We supply arms to builders of packing machines, who fit them at the end of a line to stack small cartons. We need a three-axis palletizing robot arm. The control cabinet is separate and not part of this request.

1. Payload: 5 kg at the tool face, gripper included, at any reach.
2. Reach, from the vertical turning axis to the tool centre: at least 700 mm at 400 mm above the mounting face, and 600 mm at 100 mm above it.
3. Motion: at least 140° of turn each way at 180°/s. Both arm motions run at 150°/s.
4. The tool face stays level everywhere. It follows ISO 9409-1-31.5-4-M5.
5. Repeatability: within 0.5 mm.
6. Mounting: four M12 bolts on a 195 mm square, with the foot inside 260 mm square. An arm taken off must go back without new teaching.
7. The turning part is at most 400 mm wide, because it stands between conveyors.
8. Mass: at most 35 kg, so that two people can lift it.
9. Supply: 220 V, with 1,200 W of motors in all.
10. The gripper's air (6 bar) and 24 V signals must arrive on the turning part, with no loose cable that the turning can wind up.
11. If power fails, the arm holds its load where it is, and it knows its position when power returns. If the control fails at full speed, the ends of travel stop the arm without damage.
12. Use: indoors, in carton dust, two shifts a day. Fingers must not reach moving drive parts.
13. Volume: 200 a year. Cost aim: 3,500 euros per arm, without the cabinet.

# The design

**What 5 kg asks of each joint**

1. The payload weighs 5 × 9.81 = 49 N. With links of 290 and 315 mm it asks 49 × 0.290 = 14 N m of the shoulder and 49 × 0.315 = 15 N m of the forearm. With the arm's own weight I estimate 24 and 20 N m. The tool centre lies 103 mm beyond the wrist, so levelling takes 49 × 0.103 = 5 N m.

2. The shoulder stands 123 mm ahead of the turning axis and 452 mm up. With the elbow open to its limit of 154°, shoulder and wrist are 589 mm apart, so the reach is 123 + 589 + 103 = 815 mm. At 100 mm above the mounting face it is 714 mm.

**Keeping weight off the elbow**

3. A motor and reducer at the elbow would weigh about 2.9 kg and add 2.9 × 9.81 × 0.29 = 8 N m to the shoulder, over half of what the payload asks. Both arm drives therefore sit on the turret. One turns the upper arm. The other turns a 50 mm crank, whose push rod moves an equal tail on the forearm.

4. The tool could be levelled by a fourth motor, but its 1.6 kg at the wrist would use a third of the payload, and it costs money. Two parallelograms do it instead, joined at the elbow by a horseshoe. The rear one's short side is 101 mm and goes flat at 123° of upper arm angle, 28° past the end of travel. The front rod's lever never falls below 35 mm, so the rod carries about 5 / 0.035 = 140 N from the payload.

**Two arm drives inside 400 mm**

5. With motors in line behind the reducers, each side would reach 75 + 64 + 124 = 263 mm from the middle, or 526 mm in all. I lay the motors back to back and drive each reducer by a 15 mm toothed belt, 24 to 30 teeth. The belt covers then measure 360 mm across.

6. Each arm drive has a 400 W motor, the belt and a 50:1 planetary reducer, 62.5:1 in all. The motor could give 1.27 × 62.5 × 0.94 × 0.96 = 72 N m, so the reducer's 60 N m rating governs, with 108 N m at peak. At 150°/s the motor turns at 1,560 rpm of its 3,000. Its brake holds 1.3 × 62.5 = 81 N m.

**The push rod's force**

7. At full stretch the rod's lever is only 50 × sin 154° = 22 mm, so peak torque puts 108 / 0.022 = 4.9 kN into it. This is why the elbow stops at 154°. Full-complement needle cups of 15 kN static rating leave a factor of 3. The 7075 rod is 11 mm thick, and 9 mm where it passes the elbow flank. I estimate buckling at 9 kN.

8. The rod runs 19 mm beside the crank's mid-plane. Bending and pull add up to about 270 MPa in the crank's 22 × 11 mm neck, which would leave 6061 no margin. 7075 would flex almost three times as much as steel, so the crank is 42CrMo4.

9. The upper arm's near flank is bolted to its reducer. Its far flank runs on a hardened stub on the crank, so both reducers support the arm.

10. The flanks narrow from 98 mm at the shoulder to 40 mm at the waist. That offsets the far flank by 28.5 mm. About 4.5 kN at that offset is 128 N m, or 600 MPa in a bare 36 × 6 mm flank, and still about 300 if both ends are held. A roof 14 mm thick therefore joins the flanks over both bends.

**Turning without winding up the cables**

11. A solid reducer on the turning axis would push the cables outside, which the brief rules out. I use a hollow 50:1 reducer with a 36 mm bore and hang its motor 54 mm to one side. An acetal liner carries eight lines. They loop once round the pedestal, so 165° is spread over about 0.92 m, or 179° per metre.

12. A crossed roller bearing, 80 × 120 × 16, takes the tilting load. A fitted shim keeps the reducer from loading it. The drive gives 1.27 × 50 × 0.94 = 59.7 N m. Against an estimated 4.5 kg m² that reaches 180°/s in about a quarter of a second.

**Ends of travel**

13. The turret's steel post meets a slider between two cellular polyurethane buffers, one degree past ±165°. One slider serves both directions. Polyurethane pads stop the shoulder, crank and elbow.

**Covers and connections at this price**

14. Over three years, 600 sets of covers are estimated to cost about half as much moulded as printed. The smoked polycarbonate covers and the ABS rear box are therefore moulded, with 1° of draft on their walls.

15. The sockets stand on their own panel. They are wired in the open, and the rear box slides off over them. No two sockets share a size.

**Making**

- Milled from solid 6061: foot, deck, cheeks, both arms, wrist bracket and tool plate. Castings would still need every fork and bore milled, and would have to repay patterns at 200 a year.
- Milled from 7075: rods, horseshoe, rod anchor, shoulder hub and stop slider.
- Turned: pedestal from tube; caps from 6061; shafts, rod pins and most spacers from C45.
- Case-hardened and ground: stub, crank pin and tail pin, because needles run directly on them.
- Cut from sheet: tie plate, socket panel, shim, hatch cover, clamps and buffers.
- Bought: motors, reducers, belts, pulleys, bearings, sensors, sockets, air unions and the encoders' cell.

**Assembly and service**

- Build the hub, bearing, reducer and motor into the top plate. Lower the unit into the pedestal, then lay in the buffers and slider.
- Join the cheeks, reducers, upper arm and crank. Bolt them to the deck and set the turret on the hub.
- Draw the harness through the axis and clamp it to the deck.
- Hang the push rod, then fit the forearm with its horseshoe, the levelling rods and the wrist.
- Fit the motors and tension the belts with the jack screws.
- Fit the box plate, clamp the harness's lower end to it and screw on the encoders' cell. Wire the sockets, slide the rear box on and close the covers last.
- The arm motors and belts are reached by taking off covers. A new belt that sits one tooth over shifts its joint by 360 / 24 / 62.5 = 0.24°, over 1 mm at the tool, so the joint's zero is then set again with its home sensor. The turning motor comes out through the foot, so the arm must leave its bench. Two dowels in the bench enter holes in the foot and bring it back to the same place.
- The encoders' cell is changed under the rear box, with the motors' supply locked off and the encoders' left on, so that they keep their count.

**Check against the brief**

1. Payload: met on static torque, 24 and 20 N m against 60 rated.
2. Reach: met, 815 mm and 714 mm against 700 and 600.
3. Motion: met by design, ±165° against 140°, with the motors at about half of rated speed.
4. Level tool face: met by the two parallelograms over the whole travel. The flange takes its bore and holes from the standard.
5. Repeatability: to be tested. Crank flex alone is estimated to lower the tool 0.25 mm under 5 kg at full reach. At 815 mm, 0.5 mm is only 2.1 arcminutes of the turning axis, where no weight takes up play, so that reducer must be ordered with less backlash.
6. Mounting: met. The foot is 230 mm square against 260, with 13 mm holes for M12 on a 195 mm square and two dowel holes. With their cell in the cabinet, the encoders would lose their zeros when unplugged, so it sits in the rear box, on the arm's side of the encoder socket.
7. Width: met at rest, 360 mm, but missed while it turns: the front ends of the belt covers sweep a circle of about 480 mm, which the conveyors must clear. Can the buyer's conveyors leave it free? If not, the arm drives must become smaller and move nearer the turning axis, which costs reach.
8. Mass: to be tested by weighing. The budget is 28 kg, but the pieces add up to nearer 32.
9. Supply: met, three 400 W motors on 220 V.
10. Air and signals: met. Both end on the turret's tie plate. The harness's life isn't shown yet, as told below. The onward hose is the user's, and the arms have holes for its clips.
11. Holding: met, 81 N m against 24, as long as the belts are whole, since the brakes hold the arm through them. Holding pulls a belt with only 24 / 50 / 0.024 = 20 N, on its pulley's 24 mm radius, but a worn one can still part. The manual therefore has both belts changed every year, after about 4,000 hours in two shifts, and the arm lowered or propped before anyone slackens a belt or reaches under it. Absolute encoders, backed by a cell, keep the position. The buffers and pads are to be tested at full speed. They are sized for rated torque: at peak the turret would bring 22 + 178 × 0.52 = 115 J into a buffer that takes 55 J in 30°, so the torque must be capped, or the buffers and pads must grow.
12. Dust and life: to be tested. Caps, seals and O-rings guard the pivots of arms and rods, and a labyrinth and an O-ring the turret bearing. The caps leave the ball bearings' inner faces open, so these are ordered as 2RS, sealed on both sides, but the shoulder's support needles have only their grease and need a seal. The comb's gaps over the belt are 5.8 to 6.4 mm and need a test finger. The crank and push rod run open between the cheeks, so the rule on fingers is missed there. A guard must enclose them; its shape has to be worked out over the arms' whole travel and may cost some of it.
13. Cost: not costed. A priced parts list must be set against the 3,500 euros. Equal motors, one size of arm reducer, no wrist motor and moulded covers serve it.

Three spots are tight. The far elbow bearing sees an estimated 4.4 kN against 9.9 static. The support needles carry up to 4.6 kN of their 15 at peak torque, on a stub that bends; its tilt must still be worked out. The harness bends to a 40 mm radius, five times its thickest cable, where moving robot cable commonly asks for 7.5 to 10, and its twist leaves almost nothing of the cable's 180° per metre. This stays open.

**Open points**

The model that follows doesn't have these changes yet:

- Fingers (brief 12): the missing guard holds up its release.
- Repeatability (brief 5): a turning reducer with less backlash.
- Width (brief 7): waits for the buyer's answer.
- Harness (brief 10): a wider loop, or a cable rated for this one.
- Stops (brief 11): the torque cap, or larger buffers and pads.
- Dust (brief 12): the support needles' seal.

design.py (build123d, millimetres) builds the pieces and their assembly, and ends with product, the parts list, where each made piece names the folder of its shop programs. Part 1 of 4:

FILE: design.py
"""Three-axis palletizing arm, 5 kg. The arm points to -X;"near" is -Y and "far" is +Y."""

import math
from functools import cache

from build123d import *


NEAR, FAR = -1, 1
SIDES = (NEAR, FAR)

# Linkage
SHOULDER_X, SHOULDER_Z = -123, 452
UPPER_L, FORE_L, CRANK_L, TOOL_L = 290, 315, 50, 103
UPPER_ANGLE, FORE_ANGLE = 35.3, 52.5  # above and below level
UPPER_RANGE, FORE_RANGE, TURRET_RANGE = (-27, 95), (-13, 97), 165
ELBOW_RANGE = (33, 154)  # between the arms
REAR_PIN = (55, 85)  # short side of the rear parallelogram
FRONT_PIN = (-48, 98)  # short side of the front parallelogram
OVERTRAVEL = 1  # degrees from the end of a range to its pad; the links stay clear while the pad gives

# Fits and screws
SLIP, SPIGOT_PLAY, PRESS, LEAD = 0.01, 0.04, 0.04, 0.5
TIGHT = 0.03  # an undersize reamer, for pins and needle cups that are pressed in
DOWEL_SEAT = 6 - TIGHT
CLAMP_GAP = 0.2  # under a bearing's clamp ring, so that its screws squeeze the bearing
DRAW = 1  # a shank ends this far short of its stack, so that the end screw clamps at any tolerance
PITCH = {2.5: 0.45, 3: 0.5, 4: 0.7, 5: 0.8, 6: 1, 8: 1.25}
TAP_DRILL = {2.5: 2.05, 3: 2.5, 4: 3.3, 5: 4.2, 6: 5, 8: 6.8}
CLEAR = {2.5: 2.9, 3: 3.4, 4: 4.5, 5: 5.5, 6: 6.6}
RECESS = {2.5: 5, 3: 6, 4: 7.5, 5: 9.5, 6: 11}
HEAD = {2.5: 4.5, 3: 5.5, 4: 7, 5: 8.5, 6: 10, 8: 13}
KEY = {2.5: 2, 3: 2.5, 4: 3, 5: 4, 6: 5, 8: 6}
INSERT_D, INSERT_L = 4, 4

# Mouldings
DRAFT, RIB_DRAFT = 1, 0.5  # degrees
SLOPE = math.tan(math.radians(DRAFT))
SHUT_OFF = 3  # degrees, where cavity and core shut on each other
GATE_W, GATE_RELIEF, GATE_DEEP = 7, (8, 14, 3.5), 0.6  # a cover's gate lies on its rim, and the seat is relieved under the vestige

# Foot and pedestal
FOOT_W, FOOT_T = 230, 12
FOOT_FLOOR, FOOT_WELL, FOOT_HATCH = 8.5, 196, 180  # the J1 motor is changed through the hatch
HATCH_D, HATCH_T, HATCH_PLAY, HATCH_SUNK, HATCH_PCD = 204, 3, 0.3, 3.2, 190  # its cover
ANCHOR_SQUARE, ANCHOR_D = 195, 13  # for M12 bolts
FOOT_DOWEL, FOOT_DOWELS = 8, [(-104, 72), (104, -72)]  # the robot goes back on its bench without teaching
TUBE_OD, TUBE_ID, TUBE_H = 230, 212.7, 315
TUBE_SEAT, TUBE_SPIGOT, TUBE_PCD = 213.4, 3.5, 222
TUBE_TOP = FOOT_T + TUBE_H
REAR_FLAT, FRONT_FLAT = 113, -113.5
PAD_Z, WINDOW_Z, WINDOW_W, WINDOW_H = (32, 168), 100, 32, 84  # seat of the box plate and its cable window
GROMMET_X, GROMMET_L, GROMMET_WALL = 102.5, 12.7, 2.5

# J1; heights count from the top of the pedestal
FLANGE_D, FLANGE_T, LIP_ID, LIP_H = 234, 6, 199, 3.5
CUP_D, CUP_DEEP, NECK_D = 205, 33, 126
ROLLER_ID, ROLLER_OD, ROLLER_W, ROLLER_PCD, ROLLER_Z = 80, 120, 16, 99, -17
BASE_REDUCER_Z, BASE_REDUCER_L, SHIM_T = -47, 84, 0.46
BASE_PILOT, BASE_FLANGE, BASE_PCD, BASE_BODY, BASE_BODY_L = 90, 118, 109, 100, 44
BASE_OUTPUT, BASE_OUTPUT_PCD, BASE_CENTRE, BASE_BORE, BASE_INPUT_X = 63, 52, 42, 36, -54
HUB_D, HUB_H, HUB_WELL, HUB_FLOOR, HUB_PCD = 96, 27, 62, 12, 72
LINER_ID, LINER_L, LINER_FLANGE, LINER_T, LINER_PRESS = 32, 90, 42, 2, 0.08
OUTER_RING_ID, OUTER_RING_OD, OUTER_RING_T, OUTER_RING_PCD = 110, 139, 7.5, 129
INNER_RING_ID, INNER_RING_OD, INNER_RING_T = 64, 90, 5
TURRET_SEAL, SEAL_DEEP = (112, 2.5), 1.7  # O-ring, as bore and cord
NIPPLE_X, GREASE_WAY, DRAIN_D, DRAIN_Z = -52, 4, 5, -24  # grease goes in above the bearing and leaves below it

# Stops
TURRET_STOP_R, TURRET_STOP_D, TURRET_STOP_L = 85.5, 12, 7
STOP_SEAT, STOP_HEAD, STOP_HEAD_T, STOP_PCD = 20, 38, 4, 29
TRACK_W, TRACK_Z, TRACK_CORNER = 27, -26.5, 5  # the curved pocket in which the slider lies between its two buffers
SLIDER_ARC, SLIDER_H, SLIDER_PLAY, NOTCH_DEEP = 2 * (180 - TURRET_RANGE - OVERTRAVEL), 32.5, 0.3, 7
BUFFER_ARC, BUFFER_W, BUFFER_T = 60, 25, 25
PAD_R, PAD_L, PAD_W, PAD_T = 26, 24, 12, 10  # pads of shoulder and crank, from this far along the arm that strikes them
STOP_LUG, STOP_LUG_T = (17, 52), 13  # the lug behind each
ELBOW_PAD_A, ELBOW_PAD_L, ELBOW_PAD_W, ELBOW_PAD_T = 232, 20, 40, 12  # under the tail pin, with the arm stretched
FOLD_AT, FOLD_PAD_L, FOLD_PAD_W = 85, 16, 25  # this far along the forearm's underside, with the arm folded

# Harness clamps
CABLE_ROW = [(8, 4.2), (6, 11.6), (6, 18), (3, 22.9)]  # a cable of each diameter lies so far to either side of the middle
CLAMP_L, CLAMP_W, CLAMP_T, CLAMP_BOLT, CLAMP_FOOT, CLAMP_BITE = 64, 8, 8, 28, 22, 0.85
CABLE_SLOT, CLAMP_Z = (54, 28), 92  # in the deck; height of the lower clamp

# J1 home sensor
BRACKET_Z, BRACKET_W, BRACKET_DEEP, BRACKET_H = 312, 32, 22, 12.5
TAB_W, TAB_H, TAB_T = 17, 13, 4
FLAT_SENSOR_W, FLAT_SENSOR_L, FLAG_X, FLAG_SHIM = 5.5, 19, -131, 1.6

# Rear box
BOX_X, BOX_L, BOX_W, BOX_Z, BOX_WALL = 135, 128, 111, (5, 180.5), 3
BOX_EDGE, BOX_CORNERS, BOX_PLAY, BOX_TUCK = 7, (7.5, 16), 0.3, 13.7  # the tuck leaves room for the gate's vestige on the rim
SPARE_HOLE, SPARE_D = (72, 30), 16  # for a gland
PLATE_T, PLATE_W, PLATE_Z, PLATE_RECESS = 19.5, 116, (2, 184), 14.5
BOX_SCREW_X, BOX_SCREW_Z = -10, (40, 85, 130)
BOARD_X, BOARD_Z, BOARD_HOLES = 35.5, 88, 42
BOARD_W, BOARD_H, BOARD_T, STANDOFF_L = 50, 56, 1.6, 15
POWER_AT, ENCODER_AT, SIGNAL_AT, AIR_AT = (0, 92), (0, 45), (-18, 140), (18, 140)
# Sockets as thread, flange, length in front and pins: no plug fits another's socket
POWER_SOCKET, ENCODER_SOCKET, SIGNAL_SOCKET, TOOL_SOCKET = (28, 33, 15, 16), (24, 28, 13, 19), (16, 19, 11.5, 8), (12, 15, 10, 5)
UNION_D, UNION_FRONT, UNION_BACK, AIR_TUBE, PANEL_PLAY, NUT_T = 14, 18, 13, 6, 0.4, 2.5
PANEL_W, PANEL_Z, PANEL_T, PLUG_ROOM = 76, (24, 162), 3.42, 12  # the sockets' panel; the box's holes are so much wider than they
PANEL_WAIST, WAIST_Z = 46, (56, 120)  # lets the board pass as the box is drawn off
PILLAR_W, PILLAR_L, PILLAR_THREAD, PILLARS = 9.525, 135.5, 10.5, [(y, z) for y in (-31, 31) for z in (30, 156)]
EARTH_AT = (38, 112)
CELL_AT, CELL_L, CELL_W, CELL_H, CELL_LUG, CELL_PITCH = (-41, 92), 58, 17, 17, (74, 2.5), 66  # the encoders' cell in its holder, on the box plate
BOARD_PLUGS = [(17, 0), (-17, -14), (-17, 0), (-17, 14)]  # to the signal socket, then to the three sensors

# Deck
DECK_Z, DECK_T = 334, 14
DECK_TOP = DECK_Z + DECK_T
DECK_FRONT, DECK_HALF = -166, 93
WING_X, WING_HALF = (-42, 58), 170
BAY_END, BAY_HALF = 113, 58.5
DECK_EARTH = (92, -42)
COVER_SCREWS = [(-156, 87.5), (-27, 164.5), (46, 164.5)]
BAY_LUG = (70, 64)

# Cheeks; x and z count from the shoulder axis
CHEEK_Y, CHEEK_T = 63, 12
CHEEK_OUT = CHEEK_Y + CHEEK_T
CHEEK_X, CHEEK_TOP, CHEEK_STEP, CHEEK_CORNER = (-37, 77), 63, (31, 48), 30
CHEEK_BOTTOM = DECK_TOP - SHOULDER_Z
SOLE_X, SOLE_W, SOLE_T = -27, 36, 10
SOLE_FRONT, SOLE_REAR = ([(x, y) for y in (57, 81)] for x in (-18, 71))  # screwed from below and from above, so that the turret can stay on
SOLE_DOWELS, DOWEL_SLOT = [(-5, 69), (70, 69)], 1  # in the deck, the front one has a hole and the rear one a slot, so much longer than wide
POCKET_X, POCKET_W, POCKET_Z, POCKET_LEAN, POCKET_DEEP = (-25, 1, 27), 20, (-90, -52), 7, 6
HOME_SENSOR_Y, HOME_SENSOR_L = 62, 22
TIE_T, TIE_Z = 3.04, (-80, 22)
TOOL_AIR_AT, TOOL_SOCKET_AT = (-14, 34), (14, 34)  # y and z on the tie plate
ANCHOR_X, ANCHOR_T, ANCHOR_EYE, ANCHOR_HOLES = 39, 14, 18, (46, 58, 70)

# Arm drives
MOTOR_W, MOTOR_PILOT, MOTOR_PCD, MOTOR_FLANGE = 60, 50, 70, 8  # 60 frame servo
MOTOR_L, PLUG_H, POWER_PLUG, ENCODER_PLUG = 124, 12, 40, 13
SHAFT_D, SHAFT_L, KEY_W, KEY_TOP = 14, 30, 5, 9  # DIN 6885 key
REDUCER_W, REDUCER_L, REDUCER_PILOT, REDUCER_PCD, REDUCER_RATIO, BASE_RATIO = 62, 64, 50, 70, 50, 50
OUTPUT_D, OUTPUT_PCD, OUTPUT_CENTRE, OUTPUT_Y, PILOT_L = 42, 31.5, 20, 61, 5.5
BELT_PITCH, BELT_W, BELT_TEETH, BIG_TEETH, SMALL_TEETH = 5, 15, 83, 30, 24  # HTD 5M
BELT_BACK, BELT_LAND = 1.168, 0.572
BELT_TOOTH = [(0.58, 1.942), (1.069, 1.608), (1.436, 0.969), (1.8, 0)]
PULLEY_Y, PULLEY_HUB, PULLEY_FLANGE, PULLEY_FACE = 141, 8, 1.5, 17
BELT_SPAN, MOTOR_DROP, MOTOR_Y = 139.92, 54, 132
BELT_ANGLE = math.degrees(math.asin(MOTOR_DROP / BELT_SPAN))
MOTOR_X, MOTOR_Z = SHOULDER_X + math.sqrt(BELT_SPAN**2 - MOTOR_DROP**2), SHOULDER_Z - MOTOR_DROP
MOUNT_W, MOUNT_T, MOUNT_TOP, MOUNT_FOOT_W, MOUNT_FOOT_T, MOUNT_FOOT = 68, 8, 33, 86, 12, (-30, 14)
MOUNT_SLOTS, MOUNT_TRAVEL, JACK_X, JACK_Y = [(x, y) for x in (-35.5, 35.5) for y in (-23, -8)], 6, 16, -15.5

# Covers
COVER_WALL, COVER_EDGE, COVER_IN = 2.5, 3.75, 56.5  # sizes hold at the parting face, y = COVER_IN
CREASE_R, CREASE_BACK = 1.25, 3  # in the inside corners between walls, and behind them
HOOD_END, HOOD_TOP, HOOD_R = 0, 520, 40
HOUSE_X, HOUSE_HALF, HOUSE_TOP = (-41, 56), 160, 508
SKIRT_X, SKIRT_TOP = (-43.5, 59), 371.5
GEAR_BOX_X, GEAR_BOX_W = -121.5, 88
GUARD_R, GUARD_H = (39, 28), 20
GUARD_SCREW, GUARD_RECESS = (56, 29.2), 4
BOSS_D, BOSS_H, BOSS_HOLE = 7.6, 10, 8
RIB_T, RIB_PITCH, COMB_DEEP = 1.7, 7.5, 15
LID_FRONT, LID_LIP, LID_FOOT, LID_SEAM, LUG_T = -48.2, 8, 63.5, 1, 3

# Upper arm; a runs along a link from its first pivot, n square to it
UPPER_EYE, UPPER_TOP = 28, 8
UPPER_OUT = [(45, 49, 10), (76, 20, 50), (192, 20, 20), (220, 46, 10)]  # a, half width, radius
UPPER_WEBS, CLIP_HOLE_Y = [(76, 88), (165, 177)], 9
UPPER_ROOF, ROOF_T = (30, 226), 14  # joins the flanks along their top, over both of their bends
LEDGE_END, LEDGE_HALF = 254, 21  # the roof runs on between the forearm's cheeks and carries the elbow pad
ELBOW_BOSS, FAR_IN, FAR_RAMP, FAR_FLAT = 45, 36, (256, 266), 17  # bosses under the caps, and one inside the far flank, flat under the push rod
DIP_A, DIP_N, DIP_R = 243, 5, 30  # in the far flank's top, where the push rod's eye ends its overrun
SHOULDER_OUT, SHOULDER_IN, WAIST_IN, ELBOW_OUT, ELBOW_IN = 49, 42, 14, 46, 40
UPPER_CAP_TURN, FORE_CAP_TURN = 55, 38
SUPPORT_D, SUPPORT_L = 42, 15
SUPPORT_FLAT = 13.5  # under the push rod
SUPPORT_DEEP, SUPPORT_BORE = 13, 15  # the seat of its needle cup, and the bore through which the cup is driven out
STUB_JOURNAL, STUB_ROOT = 15, 0.8  # its length, and the chamfer at its foot
CRANK_HUB, CRANK_TIP, CRANK_T, CRANK_PIN, CRANK_FILLET, STUB_SEAT = 24, 11, 11, 14, 3, 17

# Forearm
FORE_BOTTOM, FORE_TOP, BEAM_HALF, TAIL_R, WRIST_EYE = -23, 8, 15.5, 11.5, 23
FORK_OUT, FORK_IN, FORK_END = 29, 23, 79
WRIST_OUT, WRIST_IN, WRIST_END = 30, 24, 279
FLUTE, FLUTE_W, FLUTE_DEEP = (98, 266), 14, 1
FORE_CLIPS = (115, 235)

# Horseshoe and rods
SHOE_Y, SHOE_T, SHOE_RISE, SHOE_OUT, SHOE_IN, SHOE_LIP = -22, 14, 61, 69, 52, 1.5
SHOE_FLUTES, SHOE_FLUTE_W, SHOE_FLUTE_DEEP, SHOE_FLUTE_R, SHOE_EYE, SHOE_BOSS = [(52, 122), (162, 238)], 11, 2, 1.5, 15, 10.5
SLEEVE_D, SLEEVE_PLAY, RETAINER_ID, RETAINER_T, RETAINER_PCD = 20.5, 0.05, 27, 3, 36  # play at each end, in the fork
EYE_R, ROD_T, ROD_H, ROD_GAP, ROD_LIP, ROD_BLEND = 21, 12, 12, 2, 2, 12
ROD_RELIEF, RELIEF_DEEP, RELIEF_RAMP, RELIEF_R = (174, 250), 7, 12, 12  # in the rear rod's inner face
PUSH_T, PUSH_BOTTOM, PUSH_TOP, PUSH_EYE = 11, -6, 7.5, 12.5
PUSH_FLUTE, PUSH_FLUTE_W, PUSH_FLUTE_DEEP = (100, 262), 8, 0.8
PUSH_THIN, PUSH_STEP = 9, 215  # from here it passes inside the far flank's eye
PUSH_SCALLOP, SCALLOP_N, PUSH_HUMP = 63, -3, 10.5
PIN_SEAL, SEAL_GAP, PIN_SHIM = (12, 1.5), 1.3, 0.5  # O-rings keep the grease in the push rod's bearings
PUSH_Y = FORK_OUT + SEAL_GAP
PIN_D, PIN_COLLAR, PUSH_PIN, TAIL_HEAD, TAIL_HEAD_T = 10, 13, 12, 16, 1
CLIP_D, CLIP_GROOVE, CLIP_T, CLIP_END, SHIM_D = 18.5, 9, 1.1, 2.6, 18  # DIN 6799 clip, the pin beyond the shim, and the shim

# Wrist
POST_HALF, POST_R, POST_SLOT, POST_BOTTOM, POST_FLOOR = 23, 18, 15, -26, -22
POST_WEB, POST_POCKET, POST_BOSS = (65, 70.5), 27, 14.7
POST_PILOT, POST_PILOT_L = 14, 3
TOOL_W, TOOL_T, TOOL_CORNER, TONGUE_W, TONGUE_L, TONGUE_SCREWS = 74, 10, 9, 20, 25, (-59, -48)
TOOL_PCD, TOOL_BORE = 31.5, 20  # bore and holes of ISO 9409-1-31.5-4-M5

# Pivots: bearings as bore, outside, width; caps as outside, thickness, two rings, screw circle
B6002, B6902, B6903, B6000, B6900 = (15, 32, 9), (15, 28, 7), (17, 30, 7), (10, 26, 8), (10, 22, 6)
HN1212 = (12, 18, 12, 2, 21)  # then the needles' diameter and number
NA4902, NA4902_RACE, NA4902_OUTER_W = (15, 28, 14), 20, 13
AXLE_D, AXLE_HEAD, AXLE_HEAD_T = 15, 19, 3.5
SEAT_LIP, LIP_STEP = 1, 3  # an outer ring stops on a lip so thick, whose bore is so much smaller
ELBOW_SEAT, WRIST_SEAT = ELBOW_IN + SEAT_LIP, WRIST_IN + SEAT_LIP
ELBOW_END = ELBOW_SEAT + B6002[2]  # both elbow bearings end here
WAVE_OD, WAVE_ID, WAVE_T, WAVE_H = 21.6, 17.8, 0.3, 1.2  # wave washer as fitted; 2.06 high when free
ELBOW_CAP, WRIST_CAP, ROD_CAP, POST_CAP = (48, 8, 32, 21, 40), (43, 6, 25, 15, 34.5), (42, 4, 25, 16, 34.5), (36, 5, 20, 12, 29)
CAP_RECESS = 2.7


# ---------------------------------------------------------------- outlines, holes and places

UP, DOWN = Location(), Rot(180, 0, 0)
BACK, FRONT = Rot(0, 90, 0), Rot(0, -90, 0)
BASED = (Align.CENTER, Align.CENTER, Align.MIN)


def polar(r, degrees):
    return r * math.cos(math.radians(degrees)), r * math.sin(math.radians(degrees))


def closed(edges):
    face = Face(Wire(edges))
    return face if face.normal_at().Z > 0 else -face


def rounded(*corners, bevel=False):
    """A polygon of (x, y) or (x, y, radius); with bevel the third value is a chamfer."""
    points, turns = [Vector(c[0], c[1]) for c in corners], []
    for k, (p, c) in enumerate(zip(points, corners)):
        r, u, v = c[2] if len(c) > 2 else 0, (points[k - 1] - p).normalized(), (points[(k + 1) % len(points)] - p).normalized()
        half = math.acos(max(-1, min(1, u.dot(v)))) / 2
        run = r if bevel or not r else r / math.tan(half)
        turns.append((p + u * run, p + (u + v).normalized() * (r / math.sin(half) - r) if r else p, p + v * run))
    edges = []
    for (a, m, b), after in zip(turns, turns[1:] + turns[:1]):
        if (a - b).length > 1e-6:
            edges.append(Edge.make_line(a, b) if bevel else Edge.make_three_point_arc(a, m, b))
        if (b - after[0]).length > 1e-6:
            edges.append(Edge.make_line(b, after[0]))
    return closed(edges)


def wrapped(*circles):
    """The outline that runs anticlockwise round circles (x, y, r), tangent to each; a negative r is hollow."""
    normals = []
    for (x0, y0, r0), (x1, y1, r1) in zip(circles, circles[1:] + circles[:1]):
        lean = (r0 - r1) / math.hypot(x1 - x0, y1 - y0)
        normals.append(math.atan2(y1 - y0, x1 - x0) - (math.acos(lean) if abs(lean) < 1 - 1e-9 else math.pi * (lean < 0)))
    rim = lambda c, t: Vector(c[0] + c[2] * math.cos(t), c[1] + c[2] * math.sin(t))
    edges = []
    for k, c in enumerate(circles):
        a, b, after = normals[k - 1], normals[k], circles[(k + 1) % len(circles)]
        if (rim(c, a) - rim(c, b)).length > 1e-6:
            edges.append(Edge.make_three_point_arc(rim(c, a), rim(c, a + ((b - a) % math.tau - math.tau * (c[2] < 0)) / 2), rim(c, b)))
        if (rim(c, b) - rim(after, b)).length > 1e-6:
            edges.append(Edge.make_line(rim(c, b), rim(after, b)))
    return closed(edges)


def blend(eye, n, r):
    """How far from an eye's centre a hollow of radius r leaves the edge that runs at height n."""
    return math.sqrt((eye + r) ** 2 - (n + r) ** 2)


def both_sides(half):
    return rounded(*half, *((p[0], -p[1], *p[2:]) for p in half[::-1]))


def wedge(start, end, low, high, radii=(0, 0)):
    """An outline from low to high across, whose sides lean in by the draft from start to end."""
    lean = (end - start) * SLOPE
    return rounded((low, start), (high, start), (high - lean, end, radii[1]), (low + lean, end, radii[0]))


def sector(arc, width, corner):
    """So many degrees of the ring that the stop post runs on, about -X."""
    inner, outer = (Edge.make_circle(TURRET_STOP_R + k * width / 2, start_angle=180 - arc / 2, end_angle=180 + arc / 2) for k in (-1, 1))
    face = closed([inner, outer, *(Edge.make_line(inner @ end, outer @ end) for end in (0, 1))])
    return face.fillet_2d(corner, face.vertices())


def lathe(*corners):
    """A half section of (diameter, z) or (diameter, z, chamfer), to revolve about Z."""
    return Plane.XZ * rounded(*((c[0] / 2, *c[1:]) for c in corners), bevel=True)


def creases(part, hollow):
    """The sharp edges of a solid: its inside corners if hollow, else its outside ones."""
    solid, normals = part.solid(), {}
    for face in solid.faces():
        for edge in face.edges():
            normals.setdefault(edge, []).append(face.normal_at(edge @ 0.5))
    sharp = [(edge, pair[0] - pair[1]) for edge, pair in normals.items() if len(pair) == 2 and pair[0].get_angle(pair[1]) > 10]
    return [edge for edge, across in sharp if solid.is_inside(edge @ 0.5 + 0.1 * across) == hollow]


def at_y(y, side=FAR):
    """A sketch plane in x and z at y; extrude it with dir=(0, side, 0)."""
    return Plane.XZ.offset(-y * side)


def link_side(y):
    """A sketch plane in a and n at y, that extrudes toward +Y."""
    return Plane((0, y, 0), x_dir=(-1, 0, 0), z_dir=(0, 1, 0))


def link_plan(n):
    """A sketch plane in a and -y at height n, that extrudes upward."""
    return Plane((0, 0, n), x_dir=(-1, 0, 0), z_dir=(0, 0, 1))


def axial(y, side, x=0, z=0):
    """A place at y whose Z looks to that side."""
    return Pos(x, y, z) * Rot(-90 * side, 0, 0)


def around(place, pcd, count, start=0):
    return [place * Pos(*polar(pcd / 2, start + 360 * k / count)) for k in range(count)]


def lowered(places, depth):
    return [place * Pos(0, 0, -depth) for place in places]


def bit(*steps):
    """The room of a hole, from (diameter, depth) steps below z = 0."""
    return Solid.revolve(lathe((0, 0), *((d, -z) for d, z in steps), (0, -steps[-1][1])), 360, Axis.Z)


def plain(d, depth, lead=0):
    return bit((d + 2 * lead, 0), (d, lead), (d, depth)) if lead else bit((d, 0), (d, depth))


def tapped(m, depth):
    return bit((m, 0), (m, depth), (TAP_DRILL[m], depth), (TAP_DRILL[m], depth + 2 * PITCH[m]))


def recessed(m, depth, recess):
    return bit((RECESS[m], 0), (RECESS[m], recess), (CLEAR[m], recess), (CLEAR[m], depth))


def countersunk(m, depth):
    return bit((2.24 * m, 0), (CLEAR[m], (2.24 * m - CLEAR[m]) / 2), (CLEAR[m], depth))


def bearing_seat(sizes, wall, lip, lead=LEAD):
    outside = sizes[1]
    return bit((outside + 2 * lead, 0), (outside, lead), (outside, wall - lip), (outside - LIP_STEP, wall - lip), (outside - LIP_STEP, wall))


def insert_seat(depth):
    return bit((INSERT_D, 0), (INSERT_D, INSERT_L), (CLEAR[3], INSERT_L), (CLEAR[3], depth))


def gate_relief(end):
    """The room under the gate of a cover whose rim ends at this x, below z = 0."""
    long, wide, corner = GATE_RELIEF
    return Solid.extrude(rounded(*((end + 0.5 - x, y * wide / 2, corner) for x, y in ((0, -1), (0, 1), (long, 1), (long, -1)))), (0, 0, -GATE_DEEP))


def holes(room, *places):
    with Locations(*places):
        add(room, mode=Mode.SUBTRACT)


def cap_screws(place, cap):
    return around(place, cap[4], 4)


# Hole patterns that pieces and screws share
FOOT_HOLES = around(DOWN, TUBE_PCD, 12, 15)
HATCH_HOLES = around(DOWN, HATCH_PCD, 4, 45)
TOP_HOLES = around(Pos(0, 0, FLANGE_T), TUBE_PCD, 12, 15)
OUTER_RING_HOLES = around(UP, OUTER_RING_PCD, 12, 15)
INNER_RING_HOLES = around(DOWN, HUB_PCD, 8, 22.5)
BASE_REDUCER_HOLES = around(DOWN, BASE_PCD, 12, 225)[:10]  # none under the reducer's input stage
BASE_DOWEL, *BASE_OUTPUT_HOLES = around(UP, BASE_OUTPUT_PCD, 12)
DECK_HOLES = around(UP, HUB_PCD, 8)
DECK_DOWEL = Pos(*polar(HUB_PCD / 2 + 6, 22.5))
STOP_HOLES = around(UP, STOP_PCD, 2)
DRAIN_HOLE = axial(CUP_D / 2, FAR, 0, DRAIN_Z)
OUTPUT_DOWEL, *OUTPUT_HOLES = around(UP, OUTPUT_PCD, 8)
SUPPORT_HOLES = around(UP, OUTPUT_PCD, 8, 180)[:5]
SUPPORT_SEATS = [axial(SHOULDER_OUT, NEAR) * place * DOWN for place in SUPPORT_HOLES]
RETAINER_HOLES = around(UP, RETAINER_PCD, 4)
REDUCER_HOLES = around(UP, REDUCER_PCD, 4, 45)
MOTOR_HOLES = around(UP, MOTOR_PCD, 4, 45)
PLATE_HOLES = [(y, z) for y in (-12, 12) for z in (PAD_Z[0] + 12, PAD_Z[1] - 12)]
PANEL_HOLES = [(POWER_SOCKET[0], POWER_AT), (ENCODER_SOCKET[0], ENCODER_AT), (SIGNAL_SOCKET[0], SIGNAL_AT), (UNION_D, AIR_AT)]
PANEL_SCREWS = [Pos(y, z, PANEL_T) for y, z in PILLARS]
PILLAR_FEET = [Pos(-PLATE_T, y, z) * FRONT for y, z in PILLARS]
PILLAR_ENDS = [DOWN, Pos(0, 0, PILLAR_L)]
BOX_HOLES = [axial(side * PLATE_W / 2, side, BOX_SCREW_X, z) for side in SIDES for z in BOX_SCREW_Z]
BOX_INSERTS = lowered(BOX_HOLES, (PLATE_W - BOX_W) / 2 + (BOX_SCREW_X + BOX_TUCK) * SLOPE)
BOX_SIDE = Pos(-BOX_TUCK, -BOX_W / 2) * Rot(0, 0, DRAFT) * Pos(BOX_TUCK, 0)
BOARD_PLACES = [BOX_SIDE * axial(0, NEAR, BOARD_X, BOARD_Z + k * BOARD_HOLES / 2) for k in (-1, 1)]
SPARE_PLACE = Pos(-BOX_TUCK, 0, BOX_Z[1]) * Rot(0, DRAFT, 0) * Pos(BOX_TUCK + SPARE_HOLE[0], SPARE_HOLE[1])
BLOCK_HOLES, TAB_HOLES = [(y, 8) for y in (-11, 11)], [(y, -8) for y in (-4, 4)]
JACK_WALL = MOUNT_FOOT_W / 2 - JACK_X - MOUNT_TRAVEL - 3
JACK_HOLES = [Pos(k * MOUNT_FOOT_W / 2, JACK_Y, DECK_TOP - MOTOR_Z + MOUNT_FOOT_T / 2) * way for k, way in ((-1, FRONT), (1, BACK))]
GUARD_HOLES = [Pos(GUARD_SCREW[0], k * GUARD_SCREW[1]) for k in (-1, 1)]
GUARD_END = BELT_SPAN + GUARD_R[1]
CLAMP_HOLES = [Pos(0, side * CLAMP_FOOT) for side in SIDES]
LOWER_CLAMP = Pos(-PLATE_RECESS, 0, CLAMP_Z) * BACK
CELL_SEAT, CELL_HOLES = Pos(-PLATE_RECESS, *CELL_AT) * BACK, [Pos(k * CELL_PITCH / 2, 0) for k in (-1, 1)]
CLAMP_BOLTS = [axial(CLAMP_W, FAR, k * CLAMP_BOLT, CLAMP_T / 2) for k in (-1, 1)]
TAIL_SETS = [Pos(CRANK_L + TAIL_R, side * (FORK_IN + FORK_OUT) / 2) * BACK for side in SIDES]
CLIP_HOLES = [Pos(-a, side * CLIP_HOLE_Y, FORE_BOTTOM) * DOWN for a in FORE_CLIPS for side in SIDES]
DUCT_MOUTH = Pos(SHOULDER_X, 0, SHOULDER_Z - DECK_TOP) * Rot(0, BELT_ANGLE, 0) * axial(HOUSE_HALF, FAR)
UPPER_CAP = Pos(-UPPER_L, 0, 0) * Rot(0, -UPPER_CAP_TURN, 0)
FORE_CAP = Pos(-FORE_L, 0, 0) * Rot(0, -FORE_CAP_TURN, 0)
ROD_CAPS = [Rot(0, -UPPER_CAP_TURN, 0), UPPER_CAP]
POST_PIN = Pos(FRONT_PIN[0], 0, FRONT_PIN[1])
SHOE_FAR = SHOE_Y + SHOE_T
CRANK_BOSS = OUTPUT_Y - PUSH_Y - HN1212[2] - SEAL_GAP
JOURNAL_L = SEAL_GAP + HN1212[2] + SEAL_GAP + PIN_SHIM
HOME_SENSORS = {NEAR: polar(CRANK_L, -UPPER_ANGLE), FAR: polar(CRANK_L, FORE_ANGLE)}  # both flags face their sensors with the joints at 0
TRACK_ARC = SLIDER_ARC + 2 * BUFFER_ARC
# Where the shoulder hub's arm and the crank touch their pads, as their angle in x and z and the way that they turn
STOP_ANGLES = {side: [(low - OVERTRAVEL, -1), (high + OVERTRAVEL, 1)] for side, (low, high) in ((NEAR, (-UPPER_RANGE[1], -UPPER_RANGE[0])), (FAR, FORE_RANGE))}
FOLDED, STRETCHED = ELBOW_RANGE[0] - OVERTRAVEL, ELBOW_RANGE[1] + OVERTRAVEL
LEDGE_TOP, ROOF_BOTTOM = polar(CRANK_L, STRETCHED)[1] - PUSH_PIN / 2 - ELBOW_PAD_T, UPPER_TOP - ROOF_T
DIP = axial(ELBOW_OUT, FAR, -DIP_A, DIP_N + DIP_R)
FOLD_FACE = Pos(-UPPER_L, 0, 0) * Rot(0, FOLDED - 180, 0) * Pos(-FOLD_AT, 0, FORE_BOTTOM) * DOWN  # its Z looks from the forearm to the roof
FOLD_PAD_H = (ROOF_BOTTOM - FOLD_FACE.position.Z) / math.cos(math.radians(FOLDED))


# ---------------------------------------------------------------- base


def make_foot():
    with BuildPart() as foot:
        with BuildSketch():
            RectangleRounded(FOOT_W, FOOT_W, 4)
        extrude(amount=FOOT_T)
        with Locations((0, 0, FOOT_T)):
            Cylinder((TUBE_SEAT - 2 * SPIGOT_PLAY) / 2, TUBE_SPIGOT, align=BASED)
        holes(plain(FOOT_WELL, FOOT_T + TUBE_SPIGOT - FOOT_FLOOR), Pos(0, 0, FOOT_T + TUBE_SPIGOT))
        holes(bit((HATCH_D + 2 * HATCH_PLAY, 0), (HATCH_D + 2 * HATCH_PLAY, HATCH_SUNK), (FOOT_HATCH, HATCH_SUNK), (FOOT_HATCH, FOOT_FLOOR)), DOWN)
        holes(plain(3, FOOT_FLOOR), *HATCH_HOLES)
        holes(plain(ANCHOR_D, FOOT_T), *around(DOWN, ANCHOR_SQUARE * math.sqrt(2), 4, 45))
        holes(plain(FOOT_DOWEL, FOOT_T), *(Pos(x, y) * DOWN for x, y in FOOT_DOWELS))
        holes(recessed(4, FOOT_T, 5.5), *FOOT_HOLES)
    return foot.part


def make_hatch_cover():
    """Closes the pedestal, and is the floor on which the harness's loop slides."""
    with BuildPart() as cover:
        Cylinder(HATCH_D / 2, HATCH_T, align=BASED)
        holes(countersunk(3, HATCH_T), *HATCH_HOLES)
    return cover.part


def make_pedestal():
    seat = TUBE_SPIGOT + 1
    with BuildPart() as tube:
        revolve(lathe((TUBE_SEAT, 0, 0.3), (TUBE_OD, 0, 0.3), (TUBE_OD, TUBE_H, 0.3), (TUBE_SEAT, TUBE_H, 0.3), (TUBE_SEAT, TUBE_H - seat), (TUBE_ID, TUBE_H - seat), (TUBE_ID, seat), (TUBE_SEAT, seat)))
        holes(tapped(4, 11.5), *FOOT_HOLES, *around(Pos(0, 0, TUBE_H), TUBE_PCD, 12, 15))
        with Locations((REAR_FLAT, 0, sum(PAD_Z) / 2 - FOOT_T)):  # seat of the box plate
            Box(5, 60, PAD_Z[1] - PAD_Z[0] + 2, align=(Align.MIN, Align.CENTER, Align.CENTER), mode=Mode.SUBTRACT)
        with BuildSketch(Plane.YZ.offset(REAR_FLAT)), Locations((0, WINDOW_Z - FOOT_T)):
            RectangleRounded(WINDOW_W, WINDOW_H, 7)
        extrude(amount=-12, mode=Mode.SUBTRACT)
        holes(plain(5, 12), *(Pos(REAR_FLAT, y, z - FOOT_T) * BACK for y, z in PLATE_HOLES))
        with Locations((FRONT_FLAT, 0, BRACKET_Z - TAB_H - 1 - FOOT_T)):  # seat of the sensor bracket
            Box(5, 60, 40, align=(Align.MAX, Align.CENTER, Align.MIN), mode=Mode.SUBTRACT)
        with BuildSketch(Plane.YZ.offset(FRONT_FLAT)), Locations((0, BRACKET_Z + 5 - FOOT_T)):  # for the sensor's lead
            SlotOverall(14, 5, rotation=90)
        extrude(amount=12, mode=Mode.SUBTRACT)
        holes(plain(3, 12), *(Pos(FRONT_FLAT, y, BRACKET_Z + z - FOOT_T) * FRONT for y, z in BLOCK_HOLES + TAB_HOLES))
    return tube.part


def make_top_plate():
    """Carries bearing and reducer; the turret's stop lies in its curved pocket, and the lip is half of the labyrinth."""
    top, seat, lip, spigot = ROLLER_Z + ROLLER_W - CLAMP_GAP, BASE_REDUCER_Z + SHIM_T, FLANGE_T + LIP_H, TUBE_SEAT - 2 * SPIGOT_PLAY
    with BuildPart() as plate:
        revolve(lathe(
            (NECK_D, seat, LEAD), (NECK_D, -CUP_DEEP), (CUP_D, -CUP_DEEP, 1), (CUP_D, -TUBE_SPIGOT), (spigot, -TUBE_SPIGOT, LEAD), (spigot, 0), (FLANGE_D, 0, 0.3),
            (FLANGE_D, FLANGE_T, 0.3), (CUP_D, FLANGE_T), (CUP_D, lip, 0.3), (LIP_ID, lip), (LIP_ID, top),
            (ROLLER_OD, top, LEAD), (ROLLER_OD, ROLLER_Z), (OUTER_RING_ID, ROLLER_Z), (OUTER_RING_ID, ROLLER_Z - 10), (BASE_PILOT, ROLLER_Z - 10), (BASE_PILOT, seat, LEAD)))
        with BuildSketch(Plane.XY.offset(TRACK_Z)):
            add(sector(TRACK_ARC, TRACK_W, TRACK_CORNER))
        extrude(amount=top - TRACK_Z, mode=Mode.SUBTRACT)
        holes(plain(DRAIN_D, (CUP_D - OUTER_RING_ID) / 2 + 1), DRAIN_HOLE)
        holes(countersunk(4, FLANGE_T), *TOP_HOLES)
        holes(tapped(4, 9.5), *(Pos(0, 0, top) * place for place in OUTER_RING_HOLES))
        holes(tapped(5, 13.5), *(Pos(0, 0, seat) * place for place in BASE_REDUCER_HOLES))
    return plate.part


def make_reducer_shim():
    """Its gauge is chosen at fitting, so that the reducer's flange meets the hub without loading the bearing."""
    with BuildPart() as shim:
        with BuildSketch():
            Circle(BASE_FLANGE / 2)
            Circle(BASE_PILOT / 2 + 0.5, mode=Mode.SUBTRACT)
        extrude(amount=SHIM_T)
        holes(plain(CLEAR[5], SHIM_T), *BASE_REDUCER_HOLES)
    return shim.part


def make_turret_hub():
    """The harness rises through its bore."""
    journal, spigot = ROLLER_ID - SLIP, BASE_CENTRE - 2 * SPIGOT_PLAY  # the bearing centres the hub; the spigot leaves room for the dowel
    with BuildPart() as hub:
        revolve(lathe((BASE_BORE, -4, LEAD), (spigot, -4, LEAD), (spigot, 0), (BASE_OUTPUT, 0), (BASE_OUTPUT, CLAMP_GAP), (journal, CLAMP_GAP, LEAD), (journal, ROLLER_W), (HUB_D - SPIGOT_PLAY, ROLLER_W, 0.3),
                      (HUB_D - SPIGOT_PLAY, HUB_H, LEAD), (HUB_WELL, HUB_H, LEAD), (HUB_WELL, HUB_FLOOR), (BASE_BORE, HUB_FLOOR, 1.5)))
        holes(plain(CLEAR[5], HUB_FLOOR), *(Pos(0, 0, HUB_FLOOR) * place for place in BASE_OUTPUT_HOLES))
        holes(plain(5 - TIGHT, HUB_FLOOR), Pos(0, 0, HUB_FLOOR) * BASE_DOWEL)
        holes(tapped(6, 13), *(Pos(0, 0, HUB_H) * place for place in DECK_HOLES))
        holes(plain(DOWEL_SEAT, 7), Pos(0, 0, HUB_H) * DECK_DOWEL)
        holes(tapped(4, 8.5), *INNER_RING_HOLES)
    return hub.part


def make_bore_liner():
    """Keeps the harness off the steel of hub and reducer. Its flange lies on the hub's floor, z = 0."""
    seat, tube = BASE_BORE + LINER_PRESS, BASE_BORE - 0.2
    with BuildPart() as liner:
        revolve(lathe((LINER_ID, -LINER_L, 1), (tube, -LINER_L, LEAD), (tube, -HUB_FLOOR), (seat, 1 - HUB_FLOOR), (seat, 0), (LINER_FLANGE, 0), (LINER_FLANGE, LINER_T, 0.3), (LINER_ID, LINER_T, 1.5)))
    return liner.part


def make_outer_ring():
    """Clamps the bearing; the O-ring in its rebate seals against the deck."""
    rebate, floor = TURRET_SEAL[0] + 2 * TURRET_SEAL[1], OUTER_RING_T - SEAL_DEEP
    with BuildPart() as ring:
        revolve(lathe((OUTER_RING_ID, 0, 0.3), (OUTER_RING_OD, 0, 0.3), (OUTER_RING_OD, OUTER_RING_T, 0.3), (rebate, OUTER_RING_T), (rebate, floor), (OUTER_RING_ID, floor)))
        holes(recessed(4, OUTER_RING_T, 4.2), *(Pos(0, 0, OUTER_RING_T) * place for place in OUTER_RING_HOLES))
    return ring.part


def make_inner_ring():
    with BuildPart() as ring:
        revolve(lathe((INNER_RING_ID, 0, 0.3), (INNER_RING_OD, 0, 0.3), (INNER_RING_OD, INNER_RING_T, 0.3), (INNER_RING_ID, INNER_RING_T, 0.3)))
        holes(plain(CLEAR[4], INNER_RING_T), *INNER_RING_HOLES)
    return ring.part


def make_stop_post():
    """Drops through the deck, passes over a buffer and meets the slider at both ends of J1; the head bears on z = 0."""
    seat, tip = STOP_SEAT - SPIGOT_PLAY, -DECK_T - TURRET_STOP_L
    with BuildPart() as post:
        revolve(lathe((0, tip), (TURRET_STOP_D, tip, LEAD), (TURRET_STOP_D, -DECK_T, 1), (seat, -DECK_T, LEAD), (seat, 0), (STOP_HEAD, 0, 0.3), (STOP_HEAD, STOP_HEAD_T, LEAD), (0, STOP_HEAD_T)))
        holes(plain(CLEAR[4], STOP_HEAD_T), *lowered(STOP_HOLES, -STOP_HEAD_T))
    return post.part


def make_stop_slider():
    """The post enters one of its notches and pushes it into the buffer on the other side. The origin lies on the J1 axis."""
    with BuildPart() as slider:
        with BuildSketch():
            add(sector(SLIDER_ARC, TRACK_W - 2 * SLIDER_PLAY, 2))
        extrude(amount=SLIDER_H)
        holes(plain(TURRET_STOP_D + 1, NOTCH_DEEP), *(Pos(*polar(TURRET_STOP_R, 180 + k * SLIDER_ARC / 2), SLIDER_H) for k in (-1, 1)))
    return slider.part


def make_buffer():
    """Cellular polyurethane of 650 kg/m3, 90 long, with room to bulge up to the deck. Half of its length is 30 degrees and 55 J; it is solid at 39."""
    with BuildPart() as buffer:
        with BuildSketch():
            add(sector(BUFFER_ARC, BUFFER_W, TRACK_CORNER))
        extrude(amount=BUFFER_T)
    return buffer.part


def make_stop_pad():
    """Polyurethane of 60 Shore D. It takes 6.5 J, the loaded arm at full speed with its drive still at rated torque, in 3.5 degrees and at 24 MPa."""
    with BuildPart() as pad:
        Box(PAD_L, PAD_W, PAD_T)
    return pad.part


def make_elbow_pad():
    """Polyurethane of 95 Shore A; it takes the same blow in 3.5 degrees."""
    with BuildPart() as pad:
        Box(ELBOW_PAD_L, ELBOW_PAD_W, ELBOW_PAD_T, align=(Align.MAX, Align.CENTER, Align.MIN))
    return pad.part


def make_fold_pad():
    """Polyurethane of 95 Shore A. The forearm strikes it on z = 0 and stops in 2.5 degrees; its mitred end lies on the roof of the upper arm."""
    with BuildPart() as pad:
        Box(FOLD_PAD_L, FOLD_PAD_W, 2 * FOLD_PAD_H, align=BASED)
        split(bisect_by=Plane(Pos(0, 0, FOLD_PAD_H) * Rot(0, FOLDED, 0)), keep=Keep.BOTTOM)
    return pad.part


def make_window_grommet():
    """Lines the pedestal's cable window."""
    with BuildPart() as grommet:
        with BuildSketch():
            RectangleRounded(WINDOW_W - 0.1, WINDOW_H - 0.1, 7)
            RectangleRounded(WINDOW_W - 2 * GROMMET_WALL, WINDOW_H - 2 * GROMMET_WALL, 7 - GROMMET_WALL, mode=Mode.SUBTRACT)
        extrude(amount=GROMMET_L)
    return grommet.part


def make_clamp_half():
    """Two of them, face to face on y = 0, grip the harness at each end of its twisting length."""
    end, tongue, reach = CLAMP_L / 2, 5, CLAMP_FOOT + 5
    with BuildPart() as half:
        with BuildSketch():
            add(rounded((-end, 0), (end, 0), (end, CLAMP_W), (tongue, CLAMP_W, 2), (tongue, reach, 3), (-tongue, reach, 3), (-tongue, CLAMP_W, 2), (-end, CLAMP_W)))
            Rectangle(2 * CABLE_ROW[-1][1], 1, mode=Mode.SUBTRACT)
            for cable, x in CABLE_ROW:
                with Locations((-x, 0), (x, 0)):
                    Circle(CLAMP_BITE * cable / 2, mode=Mode.SUBTRACT)
        extrude(amount=CLAMP_T)
        holes(plain(CLEAR[3], CLAMP_T), Pos(0, CLAMP_FOOT, CLAMP_T))
        holes(plain(3, CLAMP_W), CLAMP_BOLTS[0])
        holes(plain(CLEAR[3], CLAMP_W), CLAMP_BOLTS[1])
    return half.part

def make_sensor_bracket():
    with BuildPart() as bracket:
        with BuildSketch(Plane.YZ):
            add(rounded((-BRACKET_W / 2, 0, 1), (-TAB_W / 2, 0, 2.5), (-TAB_W / 2, -TAB_H, 1), (TAB_W / 2, -TAB_H, 1), (TAB_W / 2, 0, 2.5), (BRACKET_W / 2, 0, 1), (BRACKET_W / 2, BRACKET_H, 1), (-BRACKET_W / 2, BRACKET_H, 1)))
        extrude(amount=-TAB_T)
        with BuildSketch(Plane.YZ), Locations((0, BRACKET_H / 2)):
            RectangleRounded(BRACKET_W, BRACKET_H, 1)
        extrude(amount=-BRACKET_DEEP)
        with Locations((0, 0, BRACKET_H)):  # bed of the sensor
            Box(2 * BRACKET_DEEP, FLAT_SENSOR_W + 0.2, 2 * FLAT_SENSOR_W, mode=Mode.SUBTRACT)
        holes(recessed(3, BRACKET_DEEP, 3), *(Pos(-BRACKET_DEEP, y, z) * FRONT for y, z in BLOCK_HOLES))
        holes(countersunk(3, TAB_T), *(Pos(-TAB_T, y, z) * FRONT for y, z in TAB_HOLES))
        holes(tapped(3, 5), Pos(-BRACKET_DEEP, 0, 3.5) * FRONT)
        holes(plain(2.5, BRACKET_H - FLAT_SENSOR_W), Pos(-FLAT_SENSOR_L / 2, 0, BRACKET_H - FLAT_SENSOR_W))
    return bracket.part


def make_box_plate():
    """The origin lies on the floor, under the face that the box is tucked into."""
    floor = -PLATE_RECESS
    with BuildPart() as plate:
        with BuildSketch(Plane.YZ), Locations((0, sum(PLATE_Z) / 2)):
            RectangleRounded(PLATE_W, PLATE_Z[1] - PLATE_Z[0], 1)
        extrude(amount=-PLATE_T)
        with BuildSketch(Plane.YZ.offset(-PLATE_T)), Locations((0, sum(PAD_Z) / 2)):
            RectangleRounded(40, PAD_Z[1] - PAD_Z[0], 3)
        extrude(amount=REAR_FLAT - BOX_X + PLATE_T)
        with BuildSketch(Plane.YZ), Locations((0, sum(BOX_Z) / 2)):
            RectangleRounded(BOX_W + 2 * BOX_PLAY, BOX_Z[1] - BOX_Z[0] + 2 * BOX_PLAY, BOX_EDGE)
        extrude(amount=floor, mode=Mode.SUBTRACT)
        with BuildSketch(Plane.YZ), Locations((0, WINDOW_Z)):
            RectangleRounded(WINDOW_W, WINDOW_H, 7)
        extrude(amount=REAR_FLAT - BOX_X, mode=Mode.SUBTRACT)
        holes(plain(CLEAR[5], 10), *(Pos(floor, y, z) * BACK for y, z in PLATE_HOLES))
        holes(plain(4, 10), Pos(floor, *EARTH_AT) * BACK)
        holes(countersunk(4, PLATE_T - PLATE_RECESS), *PILLAR_FEET)
        holes(plain(3, 10), *(LOWER_CLAMP * place for place in CLAMP_HOLES), *(CELL_SEAT * place for place in CELL_HOLES))
        holes(countersunk(3, (PLATE_W - BOX_W) / 2), *BOX_HOLES)
    return plate.part


def make_panel_pillar():
    with BuildPart() as pillar:
        with BuildSketch():
            RegularPolygon(PILLAR_W / 2, 6, major_radius=False)
        extrude(amount=PILLAR_L)
        holes(tapped(4, PILLAR_THREAD), *PILLAR_ENDS)
    return pillar.part


def make_socket_panel():
    """Stands on the box plate, so that the sockets are wired in the open and stay there when the box is drawn off. It lies flat, y is its height, and it is left bare for the earth."""
    with BuildPart() as panel:
        with BuildSketch():
            with Locations((0, sum(PANEL_Z) / 2)):
                RectangleRounded(PANEL_W, PANEL_Z[1] - PANEL_Z[0], 5)
            with Locations(*((side * PANEL_W / 2, sum(WAIST_Z) / 2) for side in SIDES)):
                RectangleRounded(PANEL_W - PANEL_WAIST, WAIST_Z[1] - WAIST_Z[0], 4, mode=Mode.SUBTRACT)
            for d, at in PANEL_HOLES:
                with Locations(at):
                    Circle((d + PANEL_PLAY) / 2, mode=Mode.SUBTRACT)
        extrude(amount=PANEL_T)
        holes(countersunk(4, PANEL_T), *PANEL_SCREWS)
    return panel.part


def box_body(wall):
    """The rear box's outside, or with a wall its room."""
    start, end = -BOX_TUCK, BOX_L - wall
    with BuildPart() as body:
        with BuildSketch(Plane.ZX):
            add(wedge(start, end, BOX_Z[0] + wall, BOX_Z[1] - wall, [r - wall for r in BOX_CORNERS]))
        extrude(amount=BOX_W, both=True)
        for side in SIDES:
            split(bisect_by=Plane((start, side * (BOX_W / 2 - wall), 0), z_dir=(SLOPE, side, 0)), keep=Keep.BOTTOM)
        flanks = body.faces().sort_by(Axis.Y)
        fillet([e for e in flanks[0].edges() + flanks[-1].edges() if e.center().X > start + 1], BOX_EDGE - wall)
    return body.part


def make_rear_box():
    """A cover: only the board is fixed to it, on plugs and slack leads."""
    outside, room = box_body(0), box_body(BOX_WALL)
    with BuildPart() as box:
        add(outside)
        add(room, mode=Mode.SUBTRACT)
        holes(plain(INSERT_D, BOX_WALL + 2), *lowered(BOX_INSERTS, -1))
        holes(countersunk(3, BOX_WALL), *BOARD_PLACES)
        for d, at in PANEL_HOLES:
            holes(plain(d + PLUG_ROOM, BOX_WALL), Pos(BOX_L, *at) * BACK)
        holes(plain(SPARE_D, BOX_WALL + 2), SPARE_PLACE * Pos(0, 0, 1))
    return box.part


def make_interface_board():
    """Fuses the sensors' 24 V and gathers their signals on one plug."""
    with BuildPart() as board:
        with BuildSketch():
            Rectangle(BOARD_W, BOARD_H)
            with GridLocations(0, BOARD_HOLES, 1, 2):
                Circle(1.6, mode=Mode.SUBTRACT)
        extrude(amount=BOARD_T)
    return board.part


# ---------------------------------------------------------------- turret


def make_deck():
    with BuildPart() as deck:
        with BuildSketch():
            add(both_sides([(DECK_FRONT, DECK_HALF, 8), (WING_X[0], DECK_HALF, 12), (WING_X[0], WING_HALF, 10), (WING_X[1], WING_HALF, 4), (WING_X[1], 100, 12), (102, BAY_HALF, 10), (BAY_END, BAY_HALF, 4)]))
        extrude(amount=DECK_T)
        with BuildSketch():  # labyrinth
            Circle(CUP_D / 2 + 1)
            Circle(LIP_ID / 2 - 1, mode=Mode.SUBTRACT)
        extrude(amount=LIP_H, mode=Mode.SUBTRACT)
        with BuildSketch():  # for the harness
            SlotOverall(*CABLE_SLOT)
        extrude(amount=DECK_T, mode=Mode.SUBTRACT)
        with BuildSketch():  # lightening pockets
            with Locations(*((SHOULDER_X, side * 27) for side in SIDES)):
                RectangleRounded(26, 34, 7)
            with Locations(*((MOTOR_X, side * 145) for side in SIDES)):
                RectangleRounded(56, 36, 7)
        extrude(amount=7.5, mode=Mode.SUBTRACT)
        holes(plain(HUB_D, TUBE_TOP + ROLLER_Z + HUB_H - DECK_Z, LEAD), DOWN)
        holes(plain(10, DECK_T), Pos(-TUBE_PCD / 2, 0) * DOWN)  # turning J1 brings each screw of the top plate under this hole
        top = Pos(0, 0, DECK_T)
        holes(recessed(6, DECK_T, 6.2), *(top * place for place in DECK_HOLES))
        holes(plain(6, DECK_T), top * DECK_DOWEL)
        holes(plain(8, DECK_T), top * Pos(FLAG_X, 0))
        holes(tapped(3, 7), *(top * place for place in CLAMP_HOLES))
        holes(plain(STOP_SEAT, DECK_T, LEAD), top * Pos(TURRET_STOP_R, 0))
        holes(tapped(4, 7), top * Pos(*DECK_EARTH), *(top * Pos(TURRET_STOP_R, 0) * place for place in STOP_HOLES))
        holes(tapped(6, 7.5), top * Pos(NIPPLE_X, 0))
        holes(plain(GREASE_WAY, DECK_T), top * Pos(NIPPLE_X, 0))
        holes(gate_relief(BAY_END), top)
        with BuildSketch(), Locations(*((SHOULDER_X + SOLE_DOWELS[1][0], side * SOLE_DOWELS[1][1]) for side in SIDES)):
            SlotCenterToCenter(DOWEL_SLOT, 6)
        extrude(amount=DECK_T, mode=Mode.SUBTRACT)
        for side in SIDES:
            holes(recessed(6, DECK_T, 6.5), *(Pos(SHOULDER_X + x, side * y) * DOWN for x, y in SOLE_FRONT))
            holes(plain(6, DECK_T), *(top * Pos(SHOULDER_X + x, side * y) for x, y in SOLE_DOWELS[:1] + SOLE_REAR))
            holes(plain(DOWEL_SEAT, DECK_T), top * Pos(MOTOR_X + JACK_X, side * (MOTOR_Y + JACK_Y)))
            holes(plain(5, DECK_T), *(top * Pos(MOTOR_X + x, side * (MOTOR_Y + y)) for x, y in MOUNT_SLOTS))
            holes(recessed(3, DECK_T, 3.5), *(Pos(x, side * y) * DOWN for x, y in COVER_SCREWS))
            holes(tapped(3, 7), top * Pos(BAY_LUG[0], side * BAY_LUG[1]))
    return deck.part


def cheek(side):
    """The origin lies on the shoulder axis, midway between the cheeks."""
    inside, middle = axial(side * CHEEK_Y, -side), side * (CHEEK_Y + CHEEK_T / 2)
    outline = rounded((CHEEK_X[0], CHEEK_BOTTOM), (CHEEK_X[1], CHEEK_BOTTOM), (CHEEK_X[1], CHEEK_STEP[1]), (*CHEEK_STEP, 7), (CHEEK_STEP[0], CHEEK_TOP, 4), (CHEEK_X[0], CHEEK_TOP, CHEEK_CORNER))
    with BuildPart() as plate:
        with BuildSketch(at_y(middle)):
            add(outline)
        extrude(amount=CHEEK_T / 2, both=True)
        with BuildSketch(at_y(CHEEK_Y, side)):  # lugs behind the stop pads
            with Locations(*(Rot(0, 0, angle) * Pos(sum(STOP_LUG) / 2, way * (CRANK_TIP + PAD_T + STOP_LUG_T / 2)) for angle, way in STOP_ANGLES[side])):
                RectangleRounded(STOP_LUG[1] - STOP_LUG[0], STOP_LUG_T, 1)
            add(outline, mode=Mode.INTERSECT)
            with Locations(*REDUCER_HOLES):
                Circle(RECESS[5] / 2 + 0.25, mode=Mode.SUBTRACT)
        extrude(amount=PAD_W, dir=(0, -side, 0))
        with Locations((SOLE_X, middle, CHEEK_BOTTOM)):
            Box(CHEEK_X[1] - SOLE_X, SOLE_W, SOLE_T, align=(Align.MIN, Align.CENTER, Align.MIN))
        with BuildSketch(at_y(CHEEK_Y, side)):
            for x in POCKET_X:
                add(rounded((x, POCKET_Z[0], 4), (x + POCKET_W, POCKET_Z[0], 4), (x + POCKET_W - POCKET_LEAN, POCKET_Z[1], 4), (x - POCKET_LEAN, POCKET_Z[1], 4)))
        extrude(amount=POCKET_DEEP, dir=(0, side, 0), mode=Mode.SUBTRACT)
        holes(plain(REDUCER_PILOT, CHEEK_T, LEAD), axial(side * CHEEK_OUT, side))
        holes(recessed(5, CHEEK_T, 5.5), *(inside * place for place in REDUCER_HOLES))
        holes(plain(8, CHEEK_T), axial(side * CHEEK_Y, -side, *HOME_SENSORS[side]))
        holes(plain(6, SOLE_T), *(Pos(x, side * y, CHEEK_BOTTOM) * DOWN for x, y in SOLE_FRONT))
        holes(plain(CLEAR[6], SOLE_T), *(Pos(x, side * y, CHEEK_BOTTOM) * DOWN for x, y in SOLE_REAR))
        holes(plain(DOWEL_SEAT, 11), *(Pos(x, side * y, CHEEK_BOTTOM) * DOWN for x, y in SOLE_DOWELS))
        holes(tapped(4, 10.5), *(Pos(CHEEK_X[1], middle, z) * BACK for z in TIE_Z))
        if side == NEAR:
            holes(tapped(6, 14), *(Pos(x, middle, CHEEK_STEP[1]) for x in ANCHOR_HOLES[::2]))
            holes(plain(DOWEL_SEAT, 11), Pos(ANCHOR_HOLES[1], middle, CHEEK_STEP[1]))
    return plate.part


def make_near_cheek():
    return cheek(NEAR)


def make_far_cheek():
    return cheek(FAR)


def make_tie_plate():
    """Braces the cheeks, closes the motor house and carries the tool's air and socket; lies flat, y is its height."""
    with BuildPart() as plate:
        with BuildSketch():
            with Locations((0, (CHEEK_BOTTOM + 1 + CHEEK_STEP[1]) / 2)):
                RectangleRounded(2 * CHEEK_OUT + 2, CHEEK_STEP[1] - CHEEK_BOTTOM - 1, 3)
            with Locations(*((side * (CHEEK_Y + CHEEK_T / 2), z) for side in SIDES for z in TIE_Z)):
                Circle(CLEAR[4] / 2, mode=Mode.SUBTRACT)
            for d, at in ((UNION_D, TOOL_AIR_AT), (TOOL_SOCKET[0], TOOL_SOCKET_AT)):
                with Locations(at):
                    Circle((d + PANEL_PLAY) / 2, mode=Mode.SUBTRACT)
        extrude(amount=TIE_T)
    return plate.part


def make_rod_anchor():
    """The origin lies on the shoulder axis."""
    seat, middle = CHEEK_STEP[1], -CHEEK_Y - CHEEK_T / 2
    with BuildPart() as anchor:
        with BuildSketch(at_y(SHOE_FAR)):
            add(wrapped((ANCHOR_X, seat, 0), (CHEEK_X[1], seat, 0), (CHEEK_X[1], seat + ANCHOR_T, 0), (*REAR_PIN, ANCHOR_EYE)))
        extrude(amount=SHOE_T)
        with Locations((ANCHOR_X, SHOE_Y, seat)):
            Box(CHEEK_X[1] - ANCHOR_X, CHEEK_OUT + SHOE_Y, ANCHOR_T, align=(Align.MIN, Align.MAX, Align.MIN))
        holes(plain(PIN_D, SHOE_T, 0.3), axial(SHOE_Y, NEAR, *REAR_PIN))
        holes(recessed(6, ANCHOR_T, 6.2), *(Pos(x, middle, seat + ANCHOR_T) for x in ANCHOR_HOLES[::2]))
        holes(plain(6, ANCHOR_T), Pos(ANCHOR_HOLES[1], middle, seat + ANCHOR_T))
    return anchor.part
